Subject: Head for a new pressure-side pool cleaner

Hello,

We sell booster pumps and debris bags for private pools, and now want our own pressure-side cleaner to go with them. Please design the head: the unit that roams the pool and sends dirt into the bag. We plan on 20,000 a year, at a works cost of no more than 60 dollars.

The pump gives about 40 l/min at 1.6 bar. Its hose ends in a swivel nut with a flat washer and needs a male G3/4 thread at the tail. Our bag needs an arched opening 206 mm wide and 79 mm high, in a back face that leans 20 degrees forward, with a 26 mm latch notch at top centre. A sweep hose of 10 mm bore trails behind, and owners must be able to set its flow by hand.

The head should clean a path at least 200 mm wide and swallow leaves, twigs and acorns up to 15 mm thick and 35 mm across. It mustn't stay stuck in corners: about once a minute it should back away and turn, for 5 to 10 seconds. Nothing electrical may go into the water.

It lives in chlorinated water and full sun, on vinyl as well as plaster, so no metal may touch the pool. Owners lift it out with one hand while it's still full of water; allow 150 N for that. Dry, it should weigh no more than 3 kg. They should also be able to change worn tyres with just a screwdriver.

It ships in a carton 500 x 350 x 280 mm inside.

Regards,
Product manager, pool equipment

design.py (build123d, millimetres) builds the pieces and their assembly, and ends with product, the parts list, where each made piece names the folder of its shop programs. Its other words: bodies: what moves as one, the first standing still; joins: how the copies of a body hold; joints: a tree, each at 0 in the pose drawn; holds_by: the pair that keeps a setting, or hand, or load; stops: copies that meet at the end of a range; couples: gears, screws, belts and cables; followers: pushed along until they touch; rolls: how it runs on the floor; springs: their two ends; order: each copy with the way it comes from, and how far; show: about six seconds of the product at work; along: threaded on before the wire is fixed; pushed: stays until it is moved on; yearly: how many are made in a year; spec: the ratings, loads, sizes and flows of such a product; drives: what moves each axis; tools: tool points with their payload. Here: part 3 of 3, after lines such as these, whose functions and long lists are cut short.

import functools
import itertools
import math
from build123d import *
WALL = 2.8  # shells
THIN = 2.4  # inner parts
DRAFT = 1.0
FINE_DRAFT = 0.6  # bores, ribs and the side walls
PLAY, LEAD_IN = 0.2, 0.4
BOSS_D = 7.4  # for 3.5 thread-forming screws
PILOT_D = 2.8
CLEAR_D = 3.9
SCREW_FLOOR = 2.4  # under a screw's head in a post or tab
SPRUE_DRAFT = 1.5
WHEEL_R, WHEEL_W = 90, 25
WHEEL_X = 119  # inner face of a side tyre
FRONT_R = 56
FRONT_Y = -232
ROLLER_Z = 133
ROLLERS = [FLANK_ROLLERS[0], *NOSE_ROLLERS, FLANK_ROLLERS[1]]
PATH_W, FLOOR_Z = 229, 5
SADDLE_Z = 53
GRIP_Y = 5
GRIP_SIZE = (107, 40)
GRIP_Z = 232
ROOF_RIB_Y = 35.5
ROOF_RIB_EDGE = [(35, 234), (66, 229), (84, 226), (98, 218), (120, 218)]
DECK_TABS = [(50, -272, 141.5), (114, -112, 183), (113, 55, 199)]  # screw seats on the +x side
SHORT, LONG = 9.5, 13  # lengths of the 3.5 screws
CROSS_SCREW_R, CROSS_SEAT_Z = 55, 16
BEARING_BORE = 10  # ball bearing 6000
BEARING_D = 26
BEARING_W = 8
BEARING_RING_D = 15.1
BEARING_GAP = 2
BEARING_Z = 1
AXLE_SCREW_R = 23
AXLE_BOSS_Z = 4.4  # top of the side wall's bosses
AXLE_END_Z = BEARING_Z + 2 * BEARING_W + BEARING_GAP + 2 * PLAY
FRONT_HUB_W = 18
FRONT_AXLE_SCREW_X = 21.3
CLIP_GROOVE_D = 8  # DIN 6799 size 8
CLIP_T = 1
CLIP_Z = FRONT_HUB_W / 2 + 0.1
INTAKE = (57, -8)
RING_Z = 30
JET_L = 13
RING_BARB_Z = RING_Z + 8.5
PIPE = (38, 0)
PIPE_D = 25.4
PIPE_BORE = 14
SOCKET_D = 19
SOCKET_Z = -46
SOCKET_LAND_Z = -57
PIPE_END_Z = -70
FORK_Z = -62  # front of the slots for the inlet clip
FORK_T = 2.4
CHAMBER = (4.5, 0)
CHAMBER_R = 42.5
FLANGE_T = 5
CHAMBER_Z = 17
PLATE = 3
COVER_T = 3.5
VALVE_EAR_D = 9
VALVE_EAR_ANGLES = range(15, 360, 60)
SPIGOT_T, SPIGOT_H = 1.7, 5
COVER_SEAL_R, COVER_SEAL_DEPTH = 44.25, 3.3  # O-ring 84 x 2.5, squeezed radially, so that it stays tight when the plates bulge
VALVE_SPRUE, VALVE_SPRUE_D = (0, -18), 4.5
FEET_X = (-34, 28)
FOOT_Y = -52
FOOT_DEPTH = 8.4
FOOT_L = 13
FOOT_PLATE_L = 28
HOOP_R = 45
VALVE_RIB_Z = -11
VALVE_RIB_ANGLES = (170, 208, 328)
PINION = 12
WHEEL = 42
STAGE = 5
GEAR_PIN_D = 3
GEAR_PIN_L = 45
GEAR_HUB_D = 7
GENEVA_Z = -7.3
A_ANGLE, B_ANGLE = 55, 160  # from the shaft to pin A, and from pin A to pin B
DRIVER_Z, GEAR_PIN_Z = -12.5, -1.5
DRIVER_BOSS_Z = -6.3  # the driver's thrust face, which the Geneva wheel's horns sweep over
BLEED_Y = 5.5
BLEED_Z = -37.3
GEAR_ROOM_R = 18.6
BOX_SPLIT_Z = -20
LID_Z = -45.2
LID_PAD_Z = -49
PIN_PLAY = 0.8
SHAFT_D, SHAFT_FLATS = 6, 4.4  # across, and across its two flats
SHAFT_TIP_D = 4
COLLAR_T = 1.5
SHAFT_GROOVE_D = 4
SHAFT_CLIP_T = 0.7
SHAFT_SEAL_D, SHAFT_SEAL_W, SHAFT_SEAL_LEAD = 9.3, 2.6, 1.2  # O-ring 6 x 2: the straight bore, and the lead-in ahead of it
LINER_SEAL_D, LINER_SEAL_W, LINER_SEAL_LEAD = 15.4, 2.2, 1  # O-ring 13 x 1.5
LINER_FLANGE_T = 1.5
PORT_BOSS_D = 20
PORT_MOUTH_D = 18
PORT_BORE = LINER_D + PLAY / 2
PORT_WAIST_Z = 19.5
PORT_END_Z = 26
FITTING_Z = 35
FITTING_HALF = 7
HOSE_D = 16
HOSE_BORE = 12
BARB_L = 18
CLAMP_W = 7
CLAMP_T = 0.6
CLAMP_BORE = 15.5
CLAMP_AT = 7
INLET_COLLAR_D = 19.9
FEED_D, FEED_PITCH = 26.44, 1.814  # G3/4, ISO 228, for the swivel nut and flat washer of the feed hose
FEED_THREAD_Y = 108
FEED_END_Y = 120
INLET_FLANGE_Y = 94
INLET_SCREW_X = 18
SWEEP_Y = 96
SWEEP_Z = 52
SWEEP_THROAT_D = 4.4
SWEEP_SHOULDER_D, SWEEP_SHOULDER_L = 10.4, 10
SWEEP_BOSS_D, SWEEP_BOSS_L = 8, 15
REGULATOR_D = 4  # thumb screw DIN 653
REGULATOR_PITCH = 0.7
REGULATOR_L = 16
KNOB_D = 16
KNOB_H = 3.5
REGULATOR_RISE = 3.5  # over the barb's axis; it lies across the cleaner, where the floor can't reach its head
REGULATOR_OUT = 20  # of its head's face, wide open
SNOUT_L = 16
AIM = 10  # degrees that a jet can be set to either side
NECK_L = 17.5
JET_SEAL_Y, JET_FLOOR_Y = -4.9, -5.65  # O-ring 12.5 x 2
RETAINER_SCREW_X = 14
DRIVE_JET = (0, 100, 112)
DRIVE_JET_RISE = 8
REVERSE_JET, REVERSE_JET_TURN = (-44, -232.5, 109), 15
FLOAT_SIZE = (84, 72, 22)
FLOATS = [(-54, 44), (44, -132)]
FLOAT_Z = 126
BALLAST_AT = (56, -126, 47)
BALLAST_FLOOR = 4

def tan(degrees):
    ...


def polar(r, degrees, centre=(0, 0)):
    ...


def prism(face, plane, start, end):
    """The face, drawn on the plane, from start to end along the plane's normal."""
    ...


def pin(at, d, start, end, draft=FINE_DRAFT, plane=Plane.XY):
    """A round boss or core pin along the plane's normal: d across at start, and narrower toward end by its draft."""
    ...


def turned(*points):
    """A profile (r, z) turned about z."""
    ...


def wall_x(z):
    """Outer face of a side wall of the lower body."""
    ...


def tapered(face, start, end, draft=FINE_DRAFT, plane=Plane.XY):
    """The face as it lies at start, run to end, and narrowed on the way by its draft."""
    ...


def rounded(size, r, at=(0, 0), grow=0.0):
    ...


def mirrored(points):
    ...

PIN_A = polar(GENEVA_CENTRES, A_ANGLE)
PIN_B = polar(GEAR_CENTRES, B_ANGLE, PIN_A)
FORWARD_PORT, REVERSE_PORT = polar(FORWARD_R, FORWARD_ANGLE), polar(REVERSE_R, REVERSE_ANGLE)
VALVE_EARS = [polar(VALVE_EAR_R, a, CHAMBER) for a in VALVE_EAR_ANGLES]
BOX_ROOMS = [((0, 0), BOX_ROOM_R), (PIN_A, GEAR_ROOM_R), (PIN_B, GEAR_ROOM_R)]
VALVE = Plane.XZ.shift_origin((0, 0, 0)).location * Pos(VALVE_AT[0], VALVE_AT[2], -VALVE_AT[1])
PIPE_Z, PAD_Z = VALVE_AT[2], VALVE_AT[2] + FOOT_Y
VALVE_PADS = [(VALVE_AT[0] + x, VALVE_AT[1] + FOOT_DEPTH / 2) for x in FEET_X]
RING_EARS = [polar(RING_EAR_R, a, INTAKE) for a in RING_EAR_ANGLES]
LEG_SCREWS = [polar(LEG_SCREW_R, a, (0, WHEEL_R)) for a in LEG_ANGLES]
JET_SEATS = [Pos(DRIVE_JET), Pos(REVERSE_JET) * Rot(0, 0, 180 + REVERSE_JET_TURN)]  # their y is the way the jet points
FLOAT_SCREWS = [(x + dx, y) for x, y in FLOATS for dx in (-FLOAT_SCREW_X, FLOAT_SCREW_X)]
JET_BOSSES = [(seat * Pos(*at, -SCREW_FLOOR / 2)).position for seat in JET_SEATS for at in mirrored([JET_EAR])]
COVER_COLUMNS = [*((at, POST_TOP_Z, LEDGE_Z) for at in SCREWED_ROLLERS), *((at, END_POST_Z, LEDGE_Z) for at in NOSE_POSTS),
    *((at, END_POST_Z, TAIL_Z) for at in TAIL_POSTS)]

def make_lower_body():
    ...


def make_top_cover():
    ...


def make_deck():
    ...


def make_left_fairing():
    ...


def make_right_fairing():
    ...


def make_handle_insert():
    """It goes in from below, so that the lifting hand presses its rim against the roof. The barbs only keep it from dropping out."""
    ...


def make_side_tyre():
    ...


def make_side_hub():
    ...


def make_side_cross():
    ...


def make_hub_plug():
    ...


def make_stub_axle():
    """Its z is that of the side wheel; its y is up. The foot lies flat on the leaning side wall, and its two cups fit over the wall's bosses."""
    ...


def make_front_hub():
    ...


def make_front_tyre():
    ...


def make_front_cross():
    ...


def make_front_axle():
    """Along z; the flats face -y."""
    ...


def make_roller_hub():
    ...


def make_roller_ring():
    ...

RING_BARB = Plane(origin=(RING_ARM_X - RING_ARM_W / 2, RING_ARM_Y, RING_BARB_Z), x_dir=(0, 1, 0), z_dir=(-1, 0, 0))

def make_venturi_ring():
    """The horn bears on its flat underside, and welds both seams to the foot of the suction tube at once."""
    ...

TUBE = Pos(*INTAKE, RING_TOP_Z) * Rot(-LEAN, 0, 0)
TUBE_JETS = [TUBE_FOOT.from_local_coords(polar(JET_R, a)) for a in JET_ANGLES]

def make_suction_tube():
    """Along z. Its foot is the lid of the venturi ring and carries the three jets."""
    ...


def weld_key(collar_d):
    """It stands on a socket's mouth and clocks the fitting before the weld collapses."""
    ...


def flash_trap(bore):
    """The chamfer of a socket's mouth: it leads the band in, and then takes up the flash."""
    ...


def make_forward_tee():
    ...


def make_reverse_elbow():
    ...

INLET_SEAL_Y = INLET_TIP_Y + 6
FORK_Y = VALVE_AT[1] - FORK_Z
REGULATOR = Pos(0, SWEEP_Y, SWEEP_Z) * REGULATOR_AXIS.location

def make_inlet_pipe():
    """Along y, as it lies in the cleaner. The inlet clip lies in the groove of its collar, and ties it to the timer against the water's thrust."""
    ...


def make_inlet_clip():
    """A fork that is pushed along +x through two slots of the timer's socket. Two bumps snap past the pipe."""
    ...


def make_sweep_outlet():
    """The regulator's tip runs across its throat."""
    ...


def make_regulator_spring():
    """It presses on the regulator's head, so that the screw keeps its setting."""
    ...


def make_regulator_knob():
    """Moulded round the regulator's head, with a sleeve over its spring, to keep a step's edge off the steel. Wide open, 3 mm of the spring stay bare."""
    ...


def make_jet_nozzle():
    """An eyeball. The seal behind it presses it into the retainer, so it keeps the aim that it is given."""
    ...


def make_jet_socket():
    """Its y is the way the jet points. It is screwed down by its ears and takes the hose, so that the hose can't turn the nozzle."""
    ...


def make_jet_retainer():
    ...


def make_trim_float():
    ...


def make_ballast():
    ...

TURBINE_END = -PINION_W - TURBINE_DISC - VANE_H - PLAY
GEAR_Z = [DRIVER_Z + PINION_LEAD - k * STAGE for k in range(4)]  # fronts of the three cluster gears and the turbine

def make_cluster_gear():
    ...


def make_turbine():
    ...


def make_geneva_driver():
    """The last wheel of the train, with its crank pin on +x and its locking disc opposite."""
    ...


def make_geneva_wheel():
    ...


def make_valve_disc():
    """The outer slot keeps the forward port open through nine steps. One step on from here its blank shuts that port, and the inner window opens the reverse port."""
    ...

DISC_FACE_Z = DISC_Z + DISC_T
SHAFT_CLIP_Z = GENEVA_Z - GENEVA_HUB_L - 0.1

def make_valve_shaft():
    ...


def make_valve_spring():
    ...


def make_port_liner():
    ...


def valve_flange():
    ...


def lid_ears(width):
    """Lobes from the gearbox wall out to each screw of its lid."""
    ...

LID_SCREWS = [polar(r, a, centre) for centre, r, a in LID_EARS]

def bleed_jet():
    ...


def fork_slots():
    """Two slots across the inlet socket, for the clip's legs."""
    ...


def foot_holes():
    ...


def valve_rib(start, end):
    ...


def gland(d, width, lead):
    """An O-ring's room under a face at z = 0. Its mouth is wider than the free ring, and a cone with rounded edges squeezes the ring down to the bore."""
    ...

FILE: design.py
def make_valve_body():
    """The wall between pressure chamber and gearbox, with the inlet socket and the front half of the gearbox."""
    with BuildPart() as body:
        with BuildSketch():
            add(valve_flange())
            add(lid_ears(VALVE_EAR_D))
            with Locations(PIN_B):
                Circle(GEAR_ROOM_R + PLATE + 0.5)
            with Locations(PIPE):
                Circle(PIPE_D / 2 + 0.5)
            with Locations(*((x, FOOT_Y + FOOT_PLATE_L / 2) for x in FEET_X)):
                Rectangle(BOSS_D + 4, FOOT_PLATE_L)
        extrude(amount=-PLATE, taper=DRAFT)
        with BuildPart():
            add([pin(at, 2 * (r + THIN), BOX_SPLIT_Z, -PLATE, -FINE_DRAFT) for at, r in BOX_ROOMS])
            add([tapered(face, -PLATE, BOX_SPLIT_Z) for face in lid_ears(2)])
            # A hoop behind the seal, and ribs to it, to the screws and to the feet, keep the wall flat under pressure
            add(pin(CHAMBER, 2 * (HOOP_R + THIN), -PLATE, VALVE_RIB_Z) - pin(CHAMBER, 2 * HOOP_R, -PLATE, VALVE_RIB_Z, -FINE_DRAFT))
            add([valve_rib(polar(HOOP_R + 1, a, CHAMBER), at) for a, at in zip(VALVE_EAR_ANGLES, VALVE_EARS)])
            for end in [polar(HOOP_R + 1, a, CHAMBER) for a in VALVE_RIB_ANGLES] + [(x, FOOT_Y + FOOT_L - 2) for x in FEET_X]:
                add(valve_rib(CHAMBER, end))
            add([pin(at, 2 * r, BOX_SPLIT_Z, -PLATE) for at, r in BOX_ROOMS], mode=Mode.SUBTRACT)
        add(pin(PIPE, PIPE_D, -PLATE, PIPE_END_Z))
        add([pin(at, BOSS_D, -PLATE, BOX_SPLIT_Z) for at in LID_SCREWS])
        add([pin(at, BOSS_D, -PLATE, VALVE_RIB_Z) for at in VALVE_EARS])
        add([tapered(rounded((BOSS_D, FOOT_L), 0.5, (x, FOOT_Y + FOOT_L / 2)), -PLATE, -FOOT_DEPTH) for x in FEET_X])
        add([pin((0, 0), SHAFT_SEAL_D + 3.7, -PLATE, GENEVA_Z + 0.3), pin(PIN_A, GEAR_HUB_D + 1, -PLATE, DRIVER_BOSS_Z),
            pin(PIN_B, GEAR_HUB_D + 0.5, -PLATE, GEAR_Z[0] + PLAY)])
        # The spigot that centres the cover and carries its seal, and the stub of the sprue
        spigot_r, lean = CHAMBER_R - PLAY, SPIGOT_H * tan(DRAFT)
        add(Pos(CHAMBER) * turned((spigot_r - SPIGOT_T, 0), (spigot_r, 0), (spigot_r - lean, SPIGOT_H - LEAD_IN), (spigot_r - lean - LEAD_IN, SPIGOT_H),
            (spigot_r - SPIGOT_T + lean, SPIGOT_H)))
        add(pin(VALVE_SPRUE, VALVE_SPRUE_D, 0, SPIGOT_H, SPRUE_DRAFT))
        # Inlet: the seal's land, then a wider mouth, so that the O-ring passes the clip's slots unharmed; and the turbine's jet
        mouth_r = (INLET_COLLAR_D + 1.5 * PLAY) / 2
        add(Pos(PIPE) * turned((0, 0), (PIPE_BORE / 2, 0), (PIPE_BORE / 2 + 0.05, -1.2), (SOCKET_D / 2 - 0.7, -PLATE),
            (SOCKET_D / 2 - 0.2, SOCKET_Z + 1), (SOCKET_D / 2 - 0.1, SOCKET_Z), (SOCKET_D / 2 + 0.1, SOCKET_LAND_Z), (mouth_r, SOCKET_LAND_Z - 1.5),
            (mouth_r + 0.2, PIPE_END_Z + 1), (mouth_r + 0.6, PIPE_END_Z), (0, PIPE_END_Z)), mode=Mode.SUBTRACT)
        add([bleed_jet(), *fork_slots()], mode=Mode.SUBTRACT)
        # Shaft, pins and screws
        add(pin((0, 0), SHAFT_D + PLAY, 0, GENEVA_Z, 0), mode=Mode.SUBTRACT)
        add(gland(SHAFT_SEAL_D, SHAFT_SEAL_W, SHAFT_SEAL_LEAD), mode=Mode.SUBTRACT)
        add([pin(at, GEAR_PIN_D + 0.02, GEAR_PIN_Z, BOX_SPLIT_Z, -FINE_DRAFT) for at in (PIN_A, PIN_B)], mode=Mode.SUBTRACT)
        add([pin(at, PILOT_D, 0, VALVE_RIB_Z) for at in VALVE_EARS], mode=Mode.SUBTRACT)
        add([pin(at, PILOT_D, BOX_SPLIT_Z, -PLATE) for at in LID_SCREWS], mode=Mode.SUBTRACT)
        add(foot_holes(), mode=Mode.SUBTRACT)
    return body.part


def lid_window():
    return pin(PIPE, PIPE_D + 8, BOX_SPLIT_Z + 1, LID_Z, FINE_DRAFT)


def make_gearbox_lid():
    """The rear half of the gearbox. It is open beside the inlet pipe, where the jet enters and the water leaves."""
    with BuildPart() as lid:
        add([pin(at, 2 * (r + THIN), BOX_SPLIT_Z, LID_Z - THIN) for at, r in BOX_ROOMS])
        add([prism(face, Plane.XY, BOX_SPLIT_Z, BOX_SPLIT_Z - SCREW_FLOOR) for face in lid_ears(VALVE_EAR_D)])
        add([pin(at, 2 * r, BOX_SPLIT_Z, LID_Z) for at, r in BOX_ROOMS], mode=Mode.SUBTRACT)
        add(lid_window(), mode=Mode.SUBTRACT)
        add(pin(PIPE, PIPE_D + 1, BOX_SPLIT_Z, LID_Z - PLATE, 0), mode=Mode.SUBTRACT)
        add([pin(PIN_A, GEAR_HUB_D, LID_Z, GEAR_Z[3] + TURBINE_END - PLAY), pin(PIN_B, GEAR_HUB_D, LID_Z, GEAR_Z[2] - 2 * STAGE)])
        add([pin(at, GEAR_HUB_D, LID_Z - THIN, LID_PAD_Z) for at in (PIN_A, PIN_B)])
        add([pin(at, GEAR_PIN_D + 0.05, GEAR_PIN_Z - GEAR_PIN_L - PIN_PLAY, BOX_SPLIT_Z, -FINE_DRAFT) for at in (PIN_A, PIN_B)], mode=Mode.SUBTRACT)
        add([pin(at, CLEAR_D, BOX_SPLIT_Z, BOX_SPLIT_Z - PLATE, 0) for at in LID_SCREWS], mode=Mode.SUBTRACT)
    return lid.part


def make_valve_cover():
    seat_z, top_z, ports = DISC_FACE_Z + LINER_FLANGE_T, CHAMBER_Z + COVER_T, (FORWARD_PORT, REVERSE_PORT)
    with BuildPart() as cover:
        add(tapered(valve_flange(), 0, FLANGE_T, DRAFT))
        add(pin(CHAMBER, 2 * (CHAMBER_R + PLATE), FLANGE_T, top_z, DRAFT))
        fillet(cover.faces().sort_by(Axis.Z)[-1].edges(), COVER_T)
        fillet(cover.faces().filter_by(Plane.XY).sort_by(Axis.Z)[1].inner_wires()[0].edges(), PLATE)
        with BuildSketch(Plane.XY.offset(top_z)):
            with Locations(CHAMBER):
                for a in (30, 120):
                    Rectangle(2 * CHAMBER_R - 4, 2, rotation=a)
        extrude(amount=PLATE)
        add(pin(CHAMBER, 2 * CHAMBER_R, 0, CHAMBER_Z, DRAFT), mode=Mode.SUBTRACT)
        add(Pos(CHAMBER) * turned((0, 0), (COVER_SEAL_R + LEAD_IN, 0), (COVER_SEAL_R, 0.7), (COVER_SEAL_R, COVER_SEAL_DEPTH), (0, COVER_SEAL_DEPTH)),
            mode=Mode.SUBTRACT)
        add([pin(at, PORT_BOSS_D, CHAMBER_Z, seat_z, DRAFT) for at in ports])
        add([pin(at, PORT_MOUTH_D, top_z, PORT_END_Z, DRAFT) for at in ports])
        add([Pos(*at, PORT_END_Z) * weld_key(PORT_MOUTH_D) for at in ports])
        add(pin((0, 0), SHAFT_TIP_D + 5, CHAMBER_Z, DISC_FACE_Z, DRAFT))
        add([pin(at, PORT_BORE, PORT_WAIST_Z, end, -FINE_DRAFT) for at in ports for end in (seat_z, PORT_END_Z)], mode=Mode.SUBTRACT)
        add([Pos(*at, PORT_END_Z) * flash_trap(PORT_BORE) for at in ports], mode=Mode.SUBTRACT)
        seal_room = Rot(180, 0, 0) * gland(LINER_SEAL_D, LINER_SEAL_W, LINER_SEAL_LEAD)
        add([Pos(*at, seat_z) * seal_room for at in ports], mode=Mode.SUBTRACT)
        add(pin((0, 0), SHAFT_TIP_D + PLAY, DISC_FACE_Z, CHAMBER_Z, 0), mode=Mode.SUBTRACT)
        add([pin(at, CLEAR_D, 0, FLANGE_T, 0) for at in VALVE_EARS], mode=Mode.SUBTRACT)
    return cover.part


# ---- Bought parts
def make_screw(d, length, head_d, head_h, point=0.8):
    """Pan head with a cross recess; the point is so many diameters long."""
    with BuildPart() as screw:
        with BuildSketch(Plane.XZ):
            with BuildLine():
                Polyline((0.34 * head_d, head_h), (0, head_h), (0, -length), (d / 2 - point * d / 2, -length), (d / 2, point * d - length),
                    (d / 2, 0), (head_d / 2, 0), (head_d / 2, head_h / 2))
                TangentArc((head_d / 2, head_h / 2), (0.34 * head_d, head_h), tangent=(0, 1))
            make_face()
        revolve(axis=Axis.Z)
        with BuildSketch(Plane.XY.offset(head_h)):
            Rectangle(d, d / 4)
            Rectangle(d / 4, d)
        extrude(amount=-0.6 * head_h, mode=Mode.SUBTRACT)
    return screw.part


def make_ring(bore, d, width, edge=0.0):
    """A washer or a bearing's ring."""
    with BuildPart() as ring:
        with BuildSketch():
            Circle(d / 2)
            Circle(bore / 2, mode=Mode.SUBTRACT)
        extrude(amount=width)
        if edge:
            chamfer(ring.edges().filter_by(GeomType.CIRCLE), edge)
    return ring.part


def make_clip(groove, d, thickness):
    with BuildPart() as clip:
        with BuildSketch():
            Circle(d / 2)
            Circle(groove / 2, mode=Mode.SUBTRACT)
            Rectangle(d, 0.85 * groove, align=(Align.MIN, Align.CENTER), mode=Mode.SUBTRACT)
        extrude(amount=thickness)
    return clip.part


def make_o_ring(bore, cord):
    with BuildPart() as ring:
        Torus((bore + cord) / 2, cord / 2)
    return ring.part


def make_gear_pin():
    with BuildPart() as dowel:
        add(pin((0, 0), GEAR_PIN_D, 0, GEAR_PIN_L, 0))
        chamfer(dowel.edges().filter_by(GeomType.CIRCLE), 0.3)
    return dowel.part


def make_regulator():
    with BuildPart() as screw:
        add(pin((0, 0), KNOB_D, 0, KNOB_H, 0))
        chamfer(screw.edges().filter_by(GeomType.CIRCLE), LEAD_IN)
        add(pin((0, 0), REGULATOR_D, 0, -REGULATOR_L, 0))
        chamfer(screw.faces().sort_by(Axis.Z)[0].edges(), LEAD_IN)
    return screw.part


def make_hose_clamp():
    with BuildPart() as clamp:
        with BuildSketch():
            Circle(CLAMP_BORE / 2 + CLAMP_T)
            with Locations((CLAMP_BORE / 2 + 1.5, 0)):
                RectangleRounded(4, 5, 1)
            Circle(CLAMP_BORE / 2, mode=Mode.SUBTRACT)
            with Locations((CLAMP_BORE / 2 + 1.8, 0)):
                RectangleRounded(2, 5 - 2 * CLAMP_T, 0.5, mode=Mode.SUBTRACT)
        extrude(amount=CLAMP_W / 2, both=True)
    return clamp.part


# A hose runs from the root of one barb to the root of another; each root's z points to its barb's tip.
JET_FRONTS = [seat * Rot(-90, 0, 0) for seat in JET_SEATS]
NOZZLES = [JET_FRONTS[0] * Rot(DRIVE_JET_RISE, 0, 0), JET_FRONTS[1]]
TEE, ELBOW = (VALVE * Pos(*port, FITTING_Z) for port in (FORWARD_PORT, REVERSE_PORT))
SOCKET_ROOT = Rot(180, 0, 0) * Pos(0, 0, NECK_L + 0.5) * Rot(0, 0, 90)
HOSES = {
    "Drive hose": (TEE * Rot(0, 90, 0) * Pos(0, 0, FITTING_HALF + 0.5) * Rot(0, 0, 180), [(9, -72, 109), (21, -44, 114), (9, -7, 109), (3, 36, 106)],
        JET_FRONTS[0] * SOCKET_ROOT),
    "Venturi hose": (TEE * Rot(0, -90, 0) * Pos(0, 0, FITTING_HALF + 0.5),
        [(-88, -80, 97), (-98, -80, 73), (-88, -80, 48.5), (-60, -80, RING_BARB_Z), (-30, -80, RING_BARB_Z)],
        Pos(INTAKE) * RING_BARB.location * Pos(0, 0, 1.5) * Rot(0, 0, -90)),
    "Reverse hose": (ELBOW * Rot(0, 90, 0) * Pos(0, 0, FITTING_HALF + 0.5) * Rot(0, 0, 180),
        [(40, -83, 75), (57, -109, 82), (38, -140, 89), (1, -141, 98), (-37, -148, 105), (-54, -173, 108)], JET_FRONTS[1] * SOCKET_ROOT),
}


def hose_path(name):
    start, through, end = HOSES[name]
    a, b = Plane(start), Plane(end)
    tips = [plane.origin + plane.z_dir * BARB_L for plane in (a, b)]
    return [Edge.make_line(a.origin, tips[0]), Edge.make_spline([tips[0], *map(Vector, through), tips[1]], tangents=[a.z_dir, -b.z_dir], scale=False),
        Edge.make_line(tips[1], b.origin)]


def make_hose(name):
    with BuildPart() as hose:
        with BuildSketch(Plane(HOSES[name][0])):
            Circle(HOSE_D / 2)
            Circle(HOSE_BORE / 2, mode=Mode.SUBTRACT)
        sweep(path=Wire(hose_path(name)))
    return hose.part


def seat(at, way):
    """The place of a screw or washer whose head lies toward way."""
    return Plane(origin=at, z_dir=way).location


UP, DOWN = (0, 0, 1), (0, 0, -1)
SIDE_WHEELS = [Plane(origin=(side * WHEEL_X, 0, WHEEL_R), x_dir=(0, side, 0), z_dir=(side, 0, 0)).location for side in (-1, 1)]
FRONT_WHEEL = Plane(origin=(0, FRONT_Y, FRONT_R), x_dir=(0, 1, 0), z_dir=(1, 0, 0)).location
FRONT_CROSSES = [FRONT_WHEEL * turn * Pos(0, 0, FRONT_HUB_W / 2) for turn in (Rot(0, 0, 45), Rot(0, 0, 135) * Rot(180, 0, 0))]
CROSS_TURN = Rot(0, 0, 30)
BEARINGS = [wheel * Pos(0, 0, BEARING_Z + k * (BEARING_W + BEARING_GAP)) for wheel in SIDE_WHEELS for k in (0, 1)] + [FRONT_WHEEL * Pos(0, 0, z)
    for z in (-BEARING_W - BEARING_GAP / 2, BEARING_GAP / 2)]


def meshed(driven_turn, toward):
    """How a pinion must stand, in degrees, to mesh with a wheel that stands at driven_turn and lies toward that angle from it."""
    return (toward + 180 / PINION + (toward + 180 - driven_turn) * WHEEL / PINION) % (360 / PINION)


GEAR_TURNS = [A_ANGLE]  # the Geneva driver, locked and turned away from the wheel; then each gear up to the turbine
for stage in range(4):
    GEAR_TURNS.append(meshed(GEAR_TURNS[-1], B_ANGLE + 180 * (stage % 2 == 0)))
GEAR_PINS = [PIN_B, PIN_A, PIN_B, PIN_A]
GEARS = [VALVE * Pos(*at, z) * Rot(0, 0, turn) for at, z, turn in zip(GEAR_PINS, GEAR_Z, GEAR_TURNS[1:])]
LINERS = [VALVE * Pos(*port, DISC_FACE_Z) for port in (FORWARD_PORT, REVERSE_PORT)]

SCREWS = {  # by what they hold: length and places
    "Lid screw": (LONG, [VALVE * seat((*at, BOX_SPLIT_Z - SCREW_FLOOR), DOWN) for at in LID_SCREWS]),
    "Valve screw": (LONG, [VALVE * Pos(*at, FLANGE_T) for at in VALVE_EARS]),
    "Timer screw": (LONG, [seat((*at, PAD_Z - SCREW_FLOOR), DOWN) for at in VALVE_PADS]),
    "Axle screw": (LONG, [wheel * Pos(x, 0, AXLE_BOSS_Z + SCREW_FLOOR) for wheel in SIDE_WHEELS for x in (-AXLE_SCREW_R, AXLE_SCREW_R)]),
    "Fairing screw": (SHORT, [seat((side * wall_x(z), y, z), (side, 0, 0)) for side in (-1, 1) for y, z in LEG_SCREWS]),
    "Ring screw": (SHORT, [seat((*at, RING_Z - SCREW_FLOOR), DOWN) for at in RING_EARS]),
    "Ballast screw": (LONG, [Pos(BALLAST_AT) * Pos(0, 0, BALLAST_FLOOR)]),
    "Inlet screw": (LONG, [seat((x, INLET_FLANGE_Y + PLATE, PIPE_Z), (0, 1, 0)) for x in (-INLET_SCREW_X, INLET_SCREW_X)]),
    "Float screw": (LONG, [seat((*at, FLOAT_Z - 1), DOWN) for at in FLOAT_SCREWS]),
    "Deck screw": (SHORT, [seat((x, y, z - SCREW_FLOOR), DOWN) for x, y, z in mirrored(DECK_TABS)]),
    "Cover screw": (SHORT, [seat((*at, top - SCREW_FLOOR), DOWN) for at, top, foot in COVER_COLUMNS]),
    "Cross screw": (SHORT, [wheel * CROSS_TURN * seat((*polar(CROSS_SCREW_R, a), CROSS_SEAT_Z - SCREW_FLOOR), DOWN)
        for wheel in SIDE_WHEELS for a in range(0, 360, 90)]),
    "Retainer screw": (SHORT, [front * Pos(x, 0, SCREW_FLOOR) for front in JET_FRONTS for x in (-RETAINER_SCREW_X, RETAINER_SCREW_X)]),
    "Socket screw": (SHORT, [Pos(at) * Pos(0, 0, SCREW_FLOOR) for at in JET_BOSSES]),
}
SCREW_NAMES = {LONG: "Long screw", SHORT: "Short screw"}


def screw_places(length):
    return [place for size, places in SCREWS.values() if size == length for place in places]


def screws(job):
    """The names of the screws that do this job."""
    length, places = SCREWS[job]
    before = sum(len(others) for name, (size, others) in itertools.takewhile(lambda item: item[0] != job, SCREWS.items()) if size == length)
    return [f"{SCREW_NAMES[length]}-{before + k + 1}" for k in range(len(places))]


if __name__ == "__main__":
    side_hub, side_tyre, side_cross, hub_plug, stub_axle = make_side_hub(), make_side_tyre(), make_side_cross(), make_hub_plug(), make_stub_axle()
    front_cross, roller_hub, roller_ring, cluster_gear, port_liner = make_front_cross(), make_roller_hub(), make_roller_ring(), make_cluster_gear(), make_port_liner()
    jet_nozzle, jet_retainer, trim_float, gear_pin, hose_clamp = make_jet_nozzle(), make_jet_retainer(), make_trim_float(), make_gear_pin(), make_hose_clamp()
    inner_ring, outer_ring = make_ring(BEARING_BORE, BEARING_RING_D, BEARING_W, 0.3), make_ring(BEARING_RING_D + 0.2, BEARING_D, BEARING_W, 0.3)
    long_screw, short_screw, hub_screw, saddle_screw = make_screw(3.5, LONG, 6.6, 2.9), make_screw(3.5, SHORT, 6.6, 2.9), make_screw(4.2, LONG, 8,
        3.5), make_screw(3, 10, 5.6, 2.4, 0.12)
    jet_socket, jet_seal = make_jet_socket(), make_o_ring(12.5, 2)
    washer, axle_clip, liner_seal = make_ring(4.3, 12, 1), make_clip(CLIP_GROOVE_D, 16, CLIP_T), make_o_ring(13, 1.5)
    assembly = Compound(children=[
        Location() * make_lower_body(),  # Lower body-1
        Location() * make_top_cover(),  # Top cover-1
        Location() * make_deck(),  # Deck-1
        Location() * make_left_fairing(),  # Left fairing-1
        Location() * make_right_fairing(),  # Right fairing-1
        Pos(0, GRIP_Y) * make_handle_insert(),  # Handle insert-1
        *[wheel * CROSS_TURN * side_hub for wheel in SIDE_WHEELS],  # Side hub
        *[wheel * side_tyre for wheel in SIDE_WHEELS],  # Side tyre
        *[wheel * CROSS_TURN * side_cross for wheel in SIDE_WHEELS],  # Side cross
        *[wheel * hub_plug for wheel in SIDE_WHEELS],  # Hub plug
        *[wheel * stub_axle for wheel in SIDE_WHEELS],  # Stub axle
        FRONT_WHEEL * Rot(0, 0, 45) * make_front_hub(),  # Front hub-1
        FRONT_WHEEL * Rot(0, 0, 45) * make_front_tyre(),  # Front tyre-1
        *[place * front_cross for place in FRONT_CROSSES],  # Front cross
        FRONT_WHEEL * make_front_axle(),  # Front axle-1
        *[Pos(*at, ROLLER_Z) * roller_hub for at in ROLLERS],  # Roller hub
        *[Pos(*at, ROLLER_Z) * roller_ring for at in ROLLERS],  # Roller ring
        Pos(INTAKE) * make_venturi_ring(),  # Venturi ring-1
        TUBE * make_suction_tube(),  # Suction tube-1
        VALVE * make_valve_body(),  # Valve body-1
        VALVE * make_valve_cover(),  # Valve cover-1
        VALVE * make_gearbox_lid(),  # Gearbox lid-1
        GEARS[3] * make_turbine(),  # Turbine-1
        *[place * cluster_gear for place in GEARS[2::-1]],  # Cluster gear
        VALVE * Pos(*PIN_A, DRIVER_Z) * Rot(0, 0, GEAR_TURNS[0]) * make_geneva_driver(),  # Geneva driver-1
        VALVE * make_geneva_wheel(),  # Geneva wheel-1
        VALVE * make_valve_shaft(),  # Valve shaft-1
        VALVE * make_valve_disc(),  # Valve disc-1
        VALVE * Pos(0, 0, COLLAR_T) * make_valve_spring(),  # Valve spring-1
        *[place * port_liner for place in LINERS],  # Port liner
        TEE * make_forward_tee(),  # Forward tee-1
        ELBOW * make_reverse_elbow(),  # Reverse elbow-1
        Pos(0, 0, PIPE_Z) * make_inlet_pipe(),  # Inlet pipe-1
        VALVE * Pos(*PIPE, FORK_Z - PLAY / 2 - FORK_T) * make_inlet_clip(),  # Inlet clip-1
        Pos(0, SWEEP_Y, SWEEP_Z) * make_sweep_outlet(),  # Sweep outlet-1
        REGULATOR * Pos(0, 0, SWEEP_SHOULDER_L) * make_regulator_spring(),  # Regulator spring-1
        REGULATOR * Pos(0, 0, REGULATOR_OUT) * make_regulator_knob(),  # Regulator knob-1
        *[place * jet_socket for place in JET_SEATS],  # Jet socket
        *[place * jet_nozzle for place in NOZZLES],  # Jet nozzle
        *[place * jet_retainer for place in JET_FRONTS],  # Jet retainer
        *[Pos(*at, FLOAT_Z + FLOAT_SIZE[2]) * Rot(180, 0, 0) * trim_float for at in FLOATS],  # Trim float
        Pos(BALLAST_AT) * make_ballast(),  # Ballast-1
        Location() * make_hose("Drive hose"),  # Drive hose-1
        Location() * make_hose("Venturi hose"),  # Venturi hose-1
        Location() * make_hose("Reverse hose"),  # Reverse hose-1
        *[root * Pos(0, 0, CLAMP_AT) * hose_clamp for start, through, end in HOSES.values() for root in (start, end)],  # Hose clamp
        *[place * inner_ring for place in BEARINGS],  # Bearing inner ring
        *[place * outer_ring for place in BEARINGS],  # Bearing outer ring
        *[VALVE * Pos(*at, GEAR_PIN_Z - GEAR_PIN_L) * gear_pin for at in (PIN_A, PIN_B)],  # Gear pin
        VALVE * Pos(0, 0, -SHAFT_SEAL_LEAD - SHAFT_SEAL_W / 2) * make_o_ring(6, 2),  # Shaft seal-1
        VALVE * Pos(*CHAMBER, COVER_SEAL_DEPTH / 2) * make_o_ring(84, 2.5),  # Cover seal-1
        *[place * Pos(0, 0, LINER_FLANGE_T + LINER_SEAL_LEAD + LINER_SEAL_W / 2) * liner_seal for place in LINERS],  # Liner seal
        seat((0, INLET_SEAL_Y, PIPE_Z), (0, 1, 0)) * make_o_ring(15.5, 2),  # Inlet seal-1
        *[place * Pos(0, 0, JET_SEAL_Y) * jet_seal for place in JET_FRONTS],  # Jet seal
        VALVE * Pos(0, 0, SHAFT_CLIP_Z - SHAFT_CLIP_T) * Rot(0, 0, 90) * make_clip(SHAFT_GROOVE_D, 9, SHAFT_CLIP_T),  # Shaft clip-1
        *[FRONT_WHEEL * Pos(0, 0, z) * Rot(0, 0, -90) * axle_clip for z in (-CLIP_Z - CLIP_T, CLIP_Z)],  # Axle clip
        REGULATOR * Pos(0, 0, REGULATOR_OUT) * make_regulator(),  # Sweep regulator-1
        *[wheel * Pos(0, 0, AXLE_END_Z) * washer for wheel in SIDE_WHEELS],  # Washer
        *[seat((*at, FLOAT_Z), DOWN) * washer for at in FLOAT_SCREWS],  # Washer
        *[wheel * Pos(0, 0, AXLE_END_Z + 1) * hub_screw for wheel in SIDE_WHEELS],  # Hub screw
        *[seat((x, FRONT_Y, SADDLE_Z - WALL), DOWN) * saddle_screw for x in (-FRONT_AXLE_SCREW_X, FRONT_AXLE_SCREW_X)],  # Saddle screw
        *[place * long_screw for place in screw_places(LONG)],  # Long screw
        *[place * short_screw for place in screw_places(SHORT)],  # Short screw
    ])


# ---- The product
def made(material, finish, **more):
    return {"material": material, "finish": finish, **more}


def bought(name, finish="stainless steel", **more):
    return {"bought": name, "finish": finish, **more}


def copies(name, *numbers):
    return [f"{name}-{n}" for n in numbers]


def put(names, way=None, travel=None, **more):
    return {"put": [names] if isinstance(names, str) else names, **({"from": list(way), "travel": travel} if way else {}), **more}


def hinge(name, at, axis, **more):
    return {"name": name, "type": "hinge", "on": "frame", "moves": name, "at": list(at), "axis": list(axis), **more}


def on_regulator(out):
    return list((REGULATOR * Pos(0, 0, out)).position)


def on_valve(at, z=0):
    return tuple((VALVE * Pos(*at, z)).position)


GREY, BLACK, BLUE, WHITE = "#d3cdd6 plastic", "#262626 plastic", "#26399c plastic", "#efefec plastic"
AHEAD, ASTERN, LEFT, RIGHT = (0, -1, 0), (0, 1, 0), (1, 0, 0), (-1, 0, 0)

MADE = {
    "Lower body": made("ASA", GREY), "Top cover": made("ASA", BLACK), "Deck": made("ASA", GREY), "Left fairing": made("ASA", GREY),
    "Right fairing": made("ASA", GREY), "Handle insert": made("ASA", BLACK),
    "Side hub": made("ASA", BLACK), "Side tyre": made("TPU", BLUE), "Side cross": made("ASA", GREY), "Hub plug": made("acetal (POM)", GREY),
    "Stub axle": made("acetal (POM)", WHITE),
    "Front hub": made("ASA", BLACK), "Front tyre": made("TPU", BLUE),
    "Front cross": made("ASA", GREY), "Front axle": made("stainless steel 316", "stainless steel"),
    "Roller hub": made("acetal (POM)", WHITE), "Roller ring": made("TPU", BLUE), "Venturi ring": made("ASA", GREY), "Suction tube": made("ASA", GREY),
    "Valve body": made("PP-GF30", WHITE), "Valve cover": made("PP-GF30", BLACK), "Gearbox lid": made("PP-GF30", WHITE),
    "Turbine": made("acetal (POM)", WHITE), "Cluster gear": made("acetal (POM)", WHITE),
    "Geneva driver": made("acetal (POM)", WHITE), "Geneva wheel": made("acetal (POM)", BLUE),
    "Valve shaft": made("stainless steel 316", "stainless steel"), "Valve disc": made("acetal (POM)", "#6aa83c plastic"),
    "Valve spring": made("stainless steel 304", "stainless steel"), "Port liner": made("HDPE", WHITE), "Forward tee": made("PP-GF30", BLACK),
    "Reverse elbow": made("PP-GF30", BLACK), "Inlet clip": made("acetal (POM)", BLUE),
    "Inlet pipe": made("PP-GF30", WHITE,
        threads=[{"male": True, "d": FEED_D, "pitch": FEED_PITCH, "from": [0, FEED_END_Y, 0], "to": [0, FEED_THREAD_Y, 0]}]),
    "Sweep outlet": made("PP-GF30", WHITE,
        threads=[{"male": False, "d": REGULATOR_D, "pitch": REGULATOR_PITCH, "from": [-SWEEP_BOSS_L, 0, REGULATOR_RISE],
            "to": [-SWEEP_THROAT_D / 2, 0, REGULATOR_RISE]}]),
    "Regulator spring": made("stainless steel 304", "stainless steel"), "Regulator knob": made("TPU", BLUE),
    "Jet socket": made("PP-GF30", BLACK), "Jet nozzle": made("ASA", WHITE),
    "Jet retainer": made("acetal (POM)", BLACK),
    "Trim float": made("foam", BLACK),  # closed-cell
    "Ballast": made("brass C360", "brass"),
}
BEARING = "ball bearing 6000, 10 x 26 x 8, acetal rings, stainless balls, open"
BOUGHT = {
    **{name: bought("spiral-reinforced polyurethane hose 12 x 16, 3 bar, bend radius 25, cut to length", BLACK, material="TPU") for name in HOSES},
    "Hose clamp": bought("stepless ear clamp 17.0, band 7 x 0.6, stainless", material="stainless steel 316", flexible=True, grams=1.6),
    "Bearing inner ring": bought(BEARING, WHITE, material="acetal (POM)", grams=1.2),
    "Bearing outer ring": bought(BEARING, WHITE, material="acetal (POM)", grams=5.5),
    "Gear pin": bought(f"ISO2338 {GEAR_PIN_D}x{GEAR_PIN_L}", material="stainless steel 316"),
    **{name: bought(f"ORING {size}", "black rubber", material="rubber EPDM")
        for name, size in (("Shaft seal", "6x2"), ("Cover seal", "84x2.5"), ("Liner seal", "13x1.5"), ("Inlet seal", "15.5x2"),
            ("Jet seal", "12.5x2"))},
    **{name: bought(size, material="stainless steel 316")
        for name, size in (("Shaft clip", "DIN6799 4"), ("Axle clip", "DIN6799 8"), ("Washer", "large washer ISO7093 M4, 12 x 1, stainless"),
            ("Hub screw", "TAPPING 4.2x13"),
                                                                              ("Long screw", "TAPPING 3.5x13"), ("Short screw", "TAPPING 3.5x9.5"))},
    "Saddle screw": bought("ISO7045 M3x10", material="stainless steel 316"),  # with a locking patch on its thread
    "Sweep regulator": bought(f"flat knurled thumb screw DIN 653, M4 x {REGULATOR_L}, stainless", material="stainless steel 316",
        threads=[{"male": True, "d": REGULATOR_D, "pitch": REGULATOR_PITCH, "from": [0, 0, 0], "to": [0, 0, -REGULATOR_L]}]),
}
WHEELS = [("right wheel", 1, RIGHT), ("left wheel", 2, LEFT)]
TRAIN = [("turbine", "Turbine-1", PIN_A), ("first gear", "Cluster gear-1", PIN_B), ("second gear", "Cluster gear-2", PIN_A),
    ("third gear", "Cluster gear-3", PIN_B), ("geneva driver", "Geneva driver-1", PIN_A)]
TURBINE_RPM, TURNS_A_STEP = 1350, (WHEEL / PINION) ** 4
STEP_SECONDS = 60 * TURNS_A_STEP / TURBINE_RPM  # 6.7 s of reverse in each turn of the valve, which takes 67 s
JETS = [("drive jet", 1), ("reverse jet", 2)]


def bearing(number):
    return [f"Bearing outer ring-{number}", f"Bearing inner ring-{number}"]


def side_wheel_steps(n, way):
    back = [-v for v in way]
    return [
        {"group": f"wheel {n}", "steps": [
            put(f"Side hub-{n}"), put(bearing(2 * n - 1), back, 25), put(bearing(2 * n), way, 25), put(f"Side tyre-{n}", in_place="opened"),
            put(f"Side cross-{n}", way, 25), put(screws("Cross screw")[4 * n - 4:4 * n], back, 30)]},
        put(f"@wheel {n}", way, 50), put(f"Washer-{n}", way, 20), put(f"Hub screw-{n}", way, 30), put(f"Hub plug-{n}", way, 20)]


def jet_group(name, n):
    way, aim = Plane(JET_FRONTS[n - 1]).z_dir, Plane(NOZZLES[n - 1]).z_dir
    return {"group": name, "steps": [
        put(f"Jet socket-{n}"), put(f"Jet seal-{n}", way, 15), put(f"Jet nozzle-{n}", way, 20),
        put(f"Jet retainer-{n}", path=[list(2 * way), list(20 * aim)]), put(screws("Retainer screw")[2 * n - 2:2 * n], way, 20)]}


def running(steps, seconds, roll, **more):
    return {"move": {"roll": roll, "turbine": round(360 * steps * TURNS_A_STEP), **more}, "seconds": round(seconds, 2), "steady": True}


ORDER = [
    put("Lower body-1"),
    *(step for name, n, way in WHEELS for step in (put(f"Stub axle-{n}", way, 30), put(screws("Axle screw")[2 * n - 2:2 * n], way, 40))),
    put("Ballast-1", UP, 120), put(screws("Ballast screw"), UP, 120),
    {"group": "front wheel", "steps": [put("Front hub-1"), put("Front tyre-1", in_place="poured"), put(bearing(5), RIGHT, 20), put(bearing(6), LEFT, 20)]},
    # The crosses cover the clips' way in, so they go on last
    {"group": "front axle", "steps": [
        put("Front axle-1"), put("Axle clip-1", UP, 20), put("@front wheel", LEFT, 50), put("Axle clip-2", path=[[0, 0, 18], [25, 0, 0]]),
        put("Front cross-1", LEFT, 20), put("Front cross-2", RIGHT, 20)]},
    put("@front axle", path=[[0, 0, 16], [0, 22, 12], [0, 0, 140]]), put(copies("Saddle screw", 1, 2), DOWN, 40),
    {"group": "valve cover", "steps": [
        put("Valve cover-1"), put(["Forward tee-1", "Reverse elbow-1"], AHEAD, 20), put(copies("Liner seal", 1, 2), ASTERN, 30),
        put(copies("Port liner", 1, 2), ASTERN, 30)]},
    # The seal goes onto the shaft first, with silicone grease, so that it passes the clip's groove and the flats before it is squeezed
    {"group": "valve shaft", "steps": [put("Valve shaft-1"), put("Shaft seal-1", ASTERN, 20)]},
    {"group": "timer", "steps": [
        put("Valve body-1"), put("@valve shaft", AHEAD, 30), put("Geneva wheel-1", ASTERN, 70),
        put("Shaft clip-1", path=[[0, 0, -9], [0, 70, 0]]),
        put(copies("Gear pin", 1, 2), ASTERN, 70), *(put(copy, ASTERN, 70) for name, copy, at in TRAIN[::-1]), put("Gearbox lid-1", ASTERN, 70),
        put(screws("Lid screw"), ASTERN, 70),
        put("Valve spring-1", AHEAD, 30), put("Valve disc-1", AHEAD, 30), put("Cover seal-1", AHEAD, 30), put("@valve cover", AHEAD, 40),
        put(screws("Valve screw"), AHEAD, 60)]},
    {"group": "suction", "steps": [put("Venturi ring-1"), put("Suction tube-1", UP, 20)]},
    *(jet_group(name, n) for name, n in JETS),
    # The plumbing is made up and pressure-tested on a bench jig, open on all sides, and is lowered into the hull as one
    {"group": "plumbing", "steps": [
        put("@timer"), put("@suction", LEFT, 60), *(put(f"@{name}", UP, 40) for name, n in JETS),
        # Each hose is pushed onto its barbs with its two clamps already on it, and they are then crimped
        *(put(f"{name}-1", in_place="threaded") for name in HOSES), put(copies("Hose clamp", *range(1, 7)), in_place="threaded")]},
    put("@plumbing", UP, 200), put(screws("Timer screw") + screws("Ring screw"), DOWN, 45), put(screws("Socket screw"), UP, 60),
    {"group": "regulator", "steps": [put("Sweep regulator-1"), put("Regulator knob-1", in_place="poured")]},
    {"group": "inlet", "steps": [put("Inlet pipe-1"), put("Sweep outlet-1", DOWN, 15), put("Inlet seal-1", in_place="opened"),
        put("Regulator spring-1", RIGHT, 15), put("@regulator", RIGHT, 25)]},
    put("@inlet", ASTERN, 130), put("Inlet clip-1", path=[[-26, 0, 0], [0, 0, 140]]), put(screws("Inlet screw"), ASTERN, 60),
    *(step for n in range(1, 6) for step in (
        {"group": f"roller {n}", "steps": [put(f"Roller hub-{n}"), put(f"Roller ring-{n}", in_place="poured")]}, put(f"@roller {n}", UP, 30))),
    *(step for name, n, way in WHEELS for step in (put(("Right fairing-1", "Left fairing-1")[n - 1], (way[0] * tan(FINE_DRAFT), 0, 1), 80),
        put(screws("Fairing screw")[3 * n - 3:3 * n], way, 40))),
    {"group": "top", "steps": [
        put("Top cover-1"), put("Handle insert-1", DOWN, 120), put("Deck-1", DOWN, 120), put(screws("Deck screw"), DOWN, 90),
        put(copies("Trim float", 1, 2), DOWN, 40), put(copies("Washer", 3, 4, 5, 6), DOWN, 20), put(screws("Float screw"), DOWN, 25)]},
    put("@top", UP, 120), put(screws("Cover screw"), DOWN, 60),
    *(step for name, n, way in WHEELS for step in side_wheel_steps(n, way)),
]

# There is nothing electric. The one supply is pool water at 1.6 bar from a booster pump, about 40 l/min, through the feed thread:
#   always: sweep outlet (its regulator throttles it to a quarter, and never shuts it) and the 2 mm turbine jet;
#   forward, nine steps in ten: tee, to the three 2.5 mm venturi jets (11 l/min) and the 6 mm drive jet (21 l/min, 4 N);
#   reverse, one step in ten: elbow, to the 6 mm reverse jet (22 l/min, 5 N). The wheels run free.
FEED_POINT = [0, FEED_END_Y - 3, PIPE_Z]
DRIVE_POINT, REVERSE_POINT = (list((nozzle * Pos(0, 0, SNOUT_L - 2)).position) for nozzle in NOZZLES)
VENTURI_POINT = list((TUBE * Pos(TUBE_JETS[0]) * Pos(0, 0, JET_L - 2)).position)
TURBINE_POINT = list(on_valve((PIPE[0] - PIPE_D / 2 + 1, BLEED_Y), BLEED_Z))
FORWARD, REVERSE = {"turbine": 0}, {"turbine": 360 * TURNS_A_STEP}
REGULATOR_TURN = math.floor(360 * (REGULATOR_OUT - SWEEP_BOSS_L) / REGULATOR_PITCH)
JET_RANGES = [{"tilt": [-AIM, AIM], "lean": [rise - AIM, rise + AIM]} for rise in (DRIVE_JET_RISE, 0)]

product = {
    "name": "Jet-driven pressure-side pool cleaner head",
    "yearly": 20000,
    "pieces": {**{name: {"folder": name.lower().replace(" ", "_"), **piece} for name, piece in MADE.items()}, **BOUGHT},
    "bodies": {
        "frame": ["Lower body-1"],
        **{name: [f"Side hub-{n}", f"Side tyre-{n}", f"Side cross-{n}", f"Hub plug-{n}", *copies("Bearing outer ring", 2 * n - 1, 2 * n),
            *screws("Cross screw")[4 * n - 4:4 * n]] for name, n, way in WHEELS},
        "front wheel": ["Front hub-1", "Front tyre-1", *copies("Front cross", 1, 2), *copies("Bearing outer ring", 5, 6)],
        **{f"roller {n}": [f"Roller hub-{n}", f"Roller ring-{n}"] for n in range(1, 6)},
        **{name: [copy] for name, copy, at in TRAIN},
        "valve": ["Valve shaft-1", "Geneva wheel-1", "Valve disc-1", "Valve spring-1", "Shaft clip-1"],
        "regulator": ["Sweep regulator-1", "Regulator knob-1"],
        **{name: [f"Jet nozzle-{n}"] for name, n in JETS},
    },
    "joins": [
        ["Handle insert-1", "Top cover-1", "snap"], ["Suction tube-1", "Venturi ring-1", "weld"], ["Forward tee-1", "Valve cover-1", "weld"],
        ["Reverse elbow-1", "Valve cover-1", "weld"], ["Sweep outlet-1", "Inlet pipe-1", "weld"], ["Inlet clip-1", "Inlet pipe-1", "snap"],
        ["Front cross-1", "Front hub-1", "weld"], ["Front cross-2", "Front hub-1", "weld"],
        ["Regulator knob-1", "Sweep regulator-1", "overmould"],
        ["Front tyre-1", "Front hub-1", "overmould"], *([f"Roller ring-{n}", f"Roller hub-{n}", "overmould"] for n in range(1, 6)),
        *([f"Hub plug-{n}", f"Side cross-{n}", "snap"] for n in (1, 2)),
        *([f"Side tyre-{n}", f"Side hub-{n}", "press"] for n in (1, 2)),  # stretched over the rim, which its two lips hold
        *([f"Bearing outer ring-{k + 1}", hub, "press"] for k, hub in enumerate(copies("Side hub", 1, 1, 2, 2) + 2 * ["Front hub-1"])),
        *([f"Hose clamp-{2 * k + end}", f"{name}-1", "crimp"] for k, name in enumerate(HOSES) for end in (1, 2)),
        # Pushed over a beaded barb, and squeezed onto it by the clamp
        *([f"{name}-1", spigot, "press"] for name, spigots in zip(HOSES,
            (("Forward tee-1", "Jet socket-1"), ("Forward tee-1", "Venturi ring-1"), ("Reverse elbow-1", "Jet socket-2"))) for spigot in spigots),
    ],
    "joints": [
        *(hinge(name, (way[0] * (WHEEL_X + BEARING_Z + BEARING_W), 0, WHEEL_R), LEFT) for name, n, way in WHEELS),
        hinge("front wheel", (0, FRONT_Y, FRONT_R), LEFT),
        *(hinge(f"roller {n}", (*at, ROLLER_Z), UP) for n, at in enumerate(ROLLERS, 1)),
        *(hinge(name, on_valve(at, z - STAGE), ASTERN) for (name, copy, at), z in zip(TRAIN, [*GEAR_Z[::-1], DRIVER_Z + STAGE])),
        hinge("valve", on_valve((0, 0), -PLATE), AHEAD),
        {"name": "regulator", "type": "screw", "on": "frame", "moves": "regulator", "at": on_regulator(SWEEP_BOSS_L), "axis": list(LEFT),
            "pitch": REGULATOR_PITCH,
         "range": [0, REGULATOR_TURN], "holds_by": ["Regulator spring-1", "Sweep regulator-1"]},  # past 0 it can be screwed right out
        *({"name": name, "type": "ball", "on": "frame", "moves": name, "at": list(at), "axis": list(Plane(JET_FRONTS[n - 1]).z_dir), "range": aim,
            "holds_by": [f"Jet seal-{n}", f"Jet nozzle-{n}"]}
          for (name, n), at, aim in zip(JETS, (DRIVE_JET, REVERSE_JET), JET_RANGES)),
    ],
    "stops": [{"joint": "regulator", "at": REGULATOR_TURN, "between": ["Sweep regulator-1", "Sweep outlet-1"]}],
    # The valve spring is seated between the shaft's collar and the disc, which floats on its flats; the three turn as one body
    "springs": [{"copy": "Regulator spring-1", "from": ["frame", on_regulator(SWEEP_SHOULDER_L)], "to": ["regulator", on_regulator(REGULATOR_OUT)]}],
    # The one motor is the water turbine: the 2 mm jet gives 0.6 N on vanes at 14 mm, and the valve asks 0.001 N m. No controller sets its speed
    "drives": [{"joint": "turbine", "by": ["Valve body-1", "Turbine-1"], "rated": 0.002, "peak": 0.008, "speed": 6 * TURBINE_RPM}],
    "couples": [{"follows": driven[0], "drive": driver[0], "ratio": -PINION / WHEEL, "between": [driven[1], driver[1]]}
        for driver, driven in zip(TRAIN, TRAIN[1:])],
    "followers": [{"joint": "valve", "between": ["Geneva wheel-1", "Geneva driver-1"], "pushed": True}],
    # The jets push it along; no wheel is driven
    "rolls": {"along": list(AHEAD), "wheels": [["front wheel", "Front tyre-1"], *([name, f"Side tyre-{n}"] for name, n, way in WHEELS)]},
    "tools": [{"on": "Lower body-1", "at": [*INTAKE, FLOOR_Z], "payload_kg": 0.5}],
    "order": ORDER,
    "show": [
        running(0.4, 0.4 * STEP_SECONDS, 560),
        running(0.6, 0.2 * STEP_SECONDS, 640, **{f"roller {n}": 150 for n in range(1, 6)}),
        running(1, 0.4 * STEP_SECONDS, 160),
    ],
    "spec": {
        "grams": 2700,
        "size": [306, 438, 248],
        "mates": [["Inlet pipe-1", "G3/4"]],
        # The handle lifts the head out of the pool while it is still full of water
        "loads": [{"in": "Valve cover-1", "bar": 1.6}, {"in": "Valve body-1", "bar": 1.6},
            {"on": "Top cover-1", "newtons": 150, "way": list(UP), "at": [0, GRIP_Y - ROOF_RIB_Y, ROOF_RIB_EDGE[0][1]]},
            {"on": "Handle insert-1", "newtons": 150, "way": list(UP), "at": [0, GRIP_Y - GRIP_SIZE[1] / 2, GRIP_Z]},
            # The water's thrust across the inlet joint
            {"on": "Inlet clip-1", "newtons": 45, "way": list(AHEAD), "at": [0, FORK_Y + FORK_T, PIPE_Z + INLET_COLLAR_D / 2]}],
        "flows": [
            {"of": "water", "bar": 1.6, "in": FEED_POINT, "out": DRIVE_POINT, "open": FORWARD, "shut": REVERSE, "bore": 5.5},
            {"of": "water", "bar": 1.6, "in": FEED_POINT, "out": REVERSE_POINT, "open": REVERSE, "shut": FORWARD, "bore": 5.5},
            {"of": "water", "bar": 1.6, "in": FEED_POINT, "out": VENTURI_POINT, "open": FORWARD, "shut": REVERSE, "bore": 2},
            {"of": "water", "bar": 1.6, "in": FEED_POINT, "out": TURBINE_POINT, "bore": 1.5},
        ],
    },
}
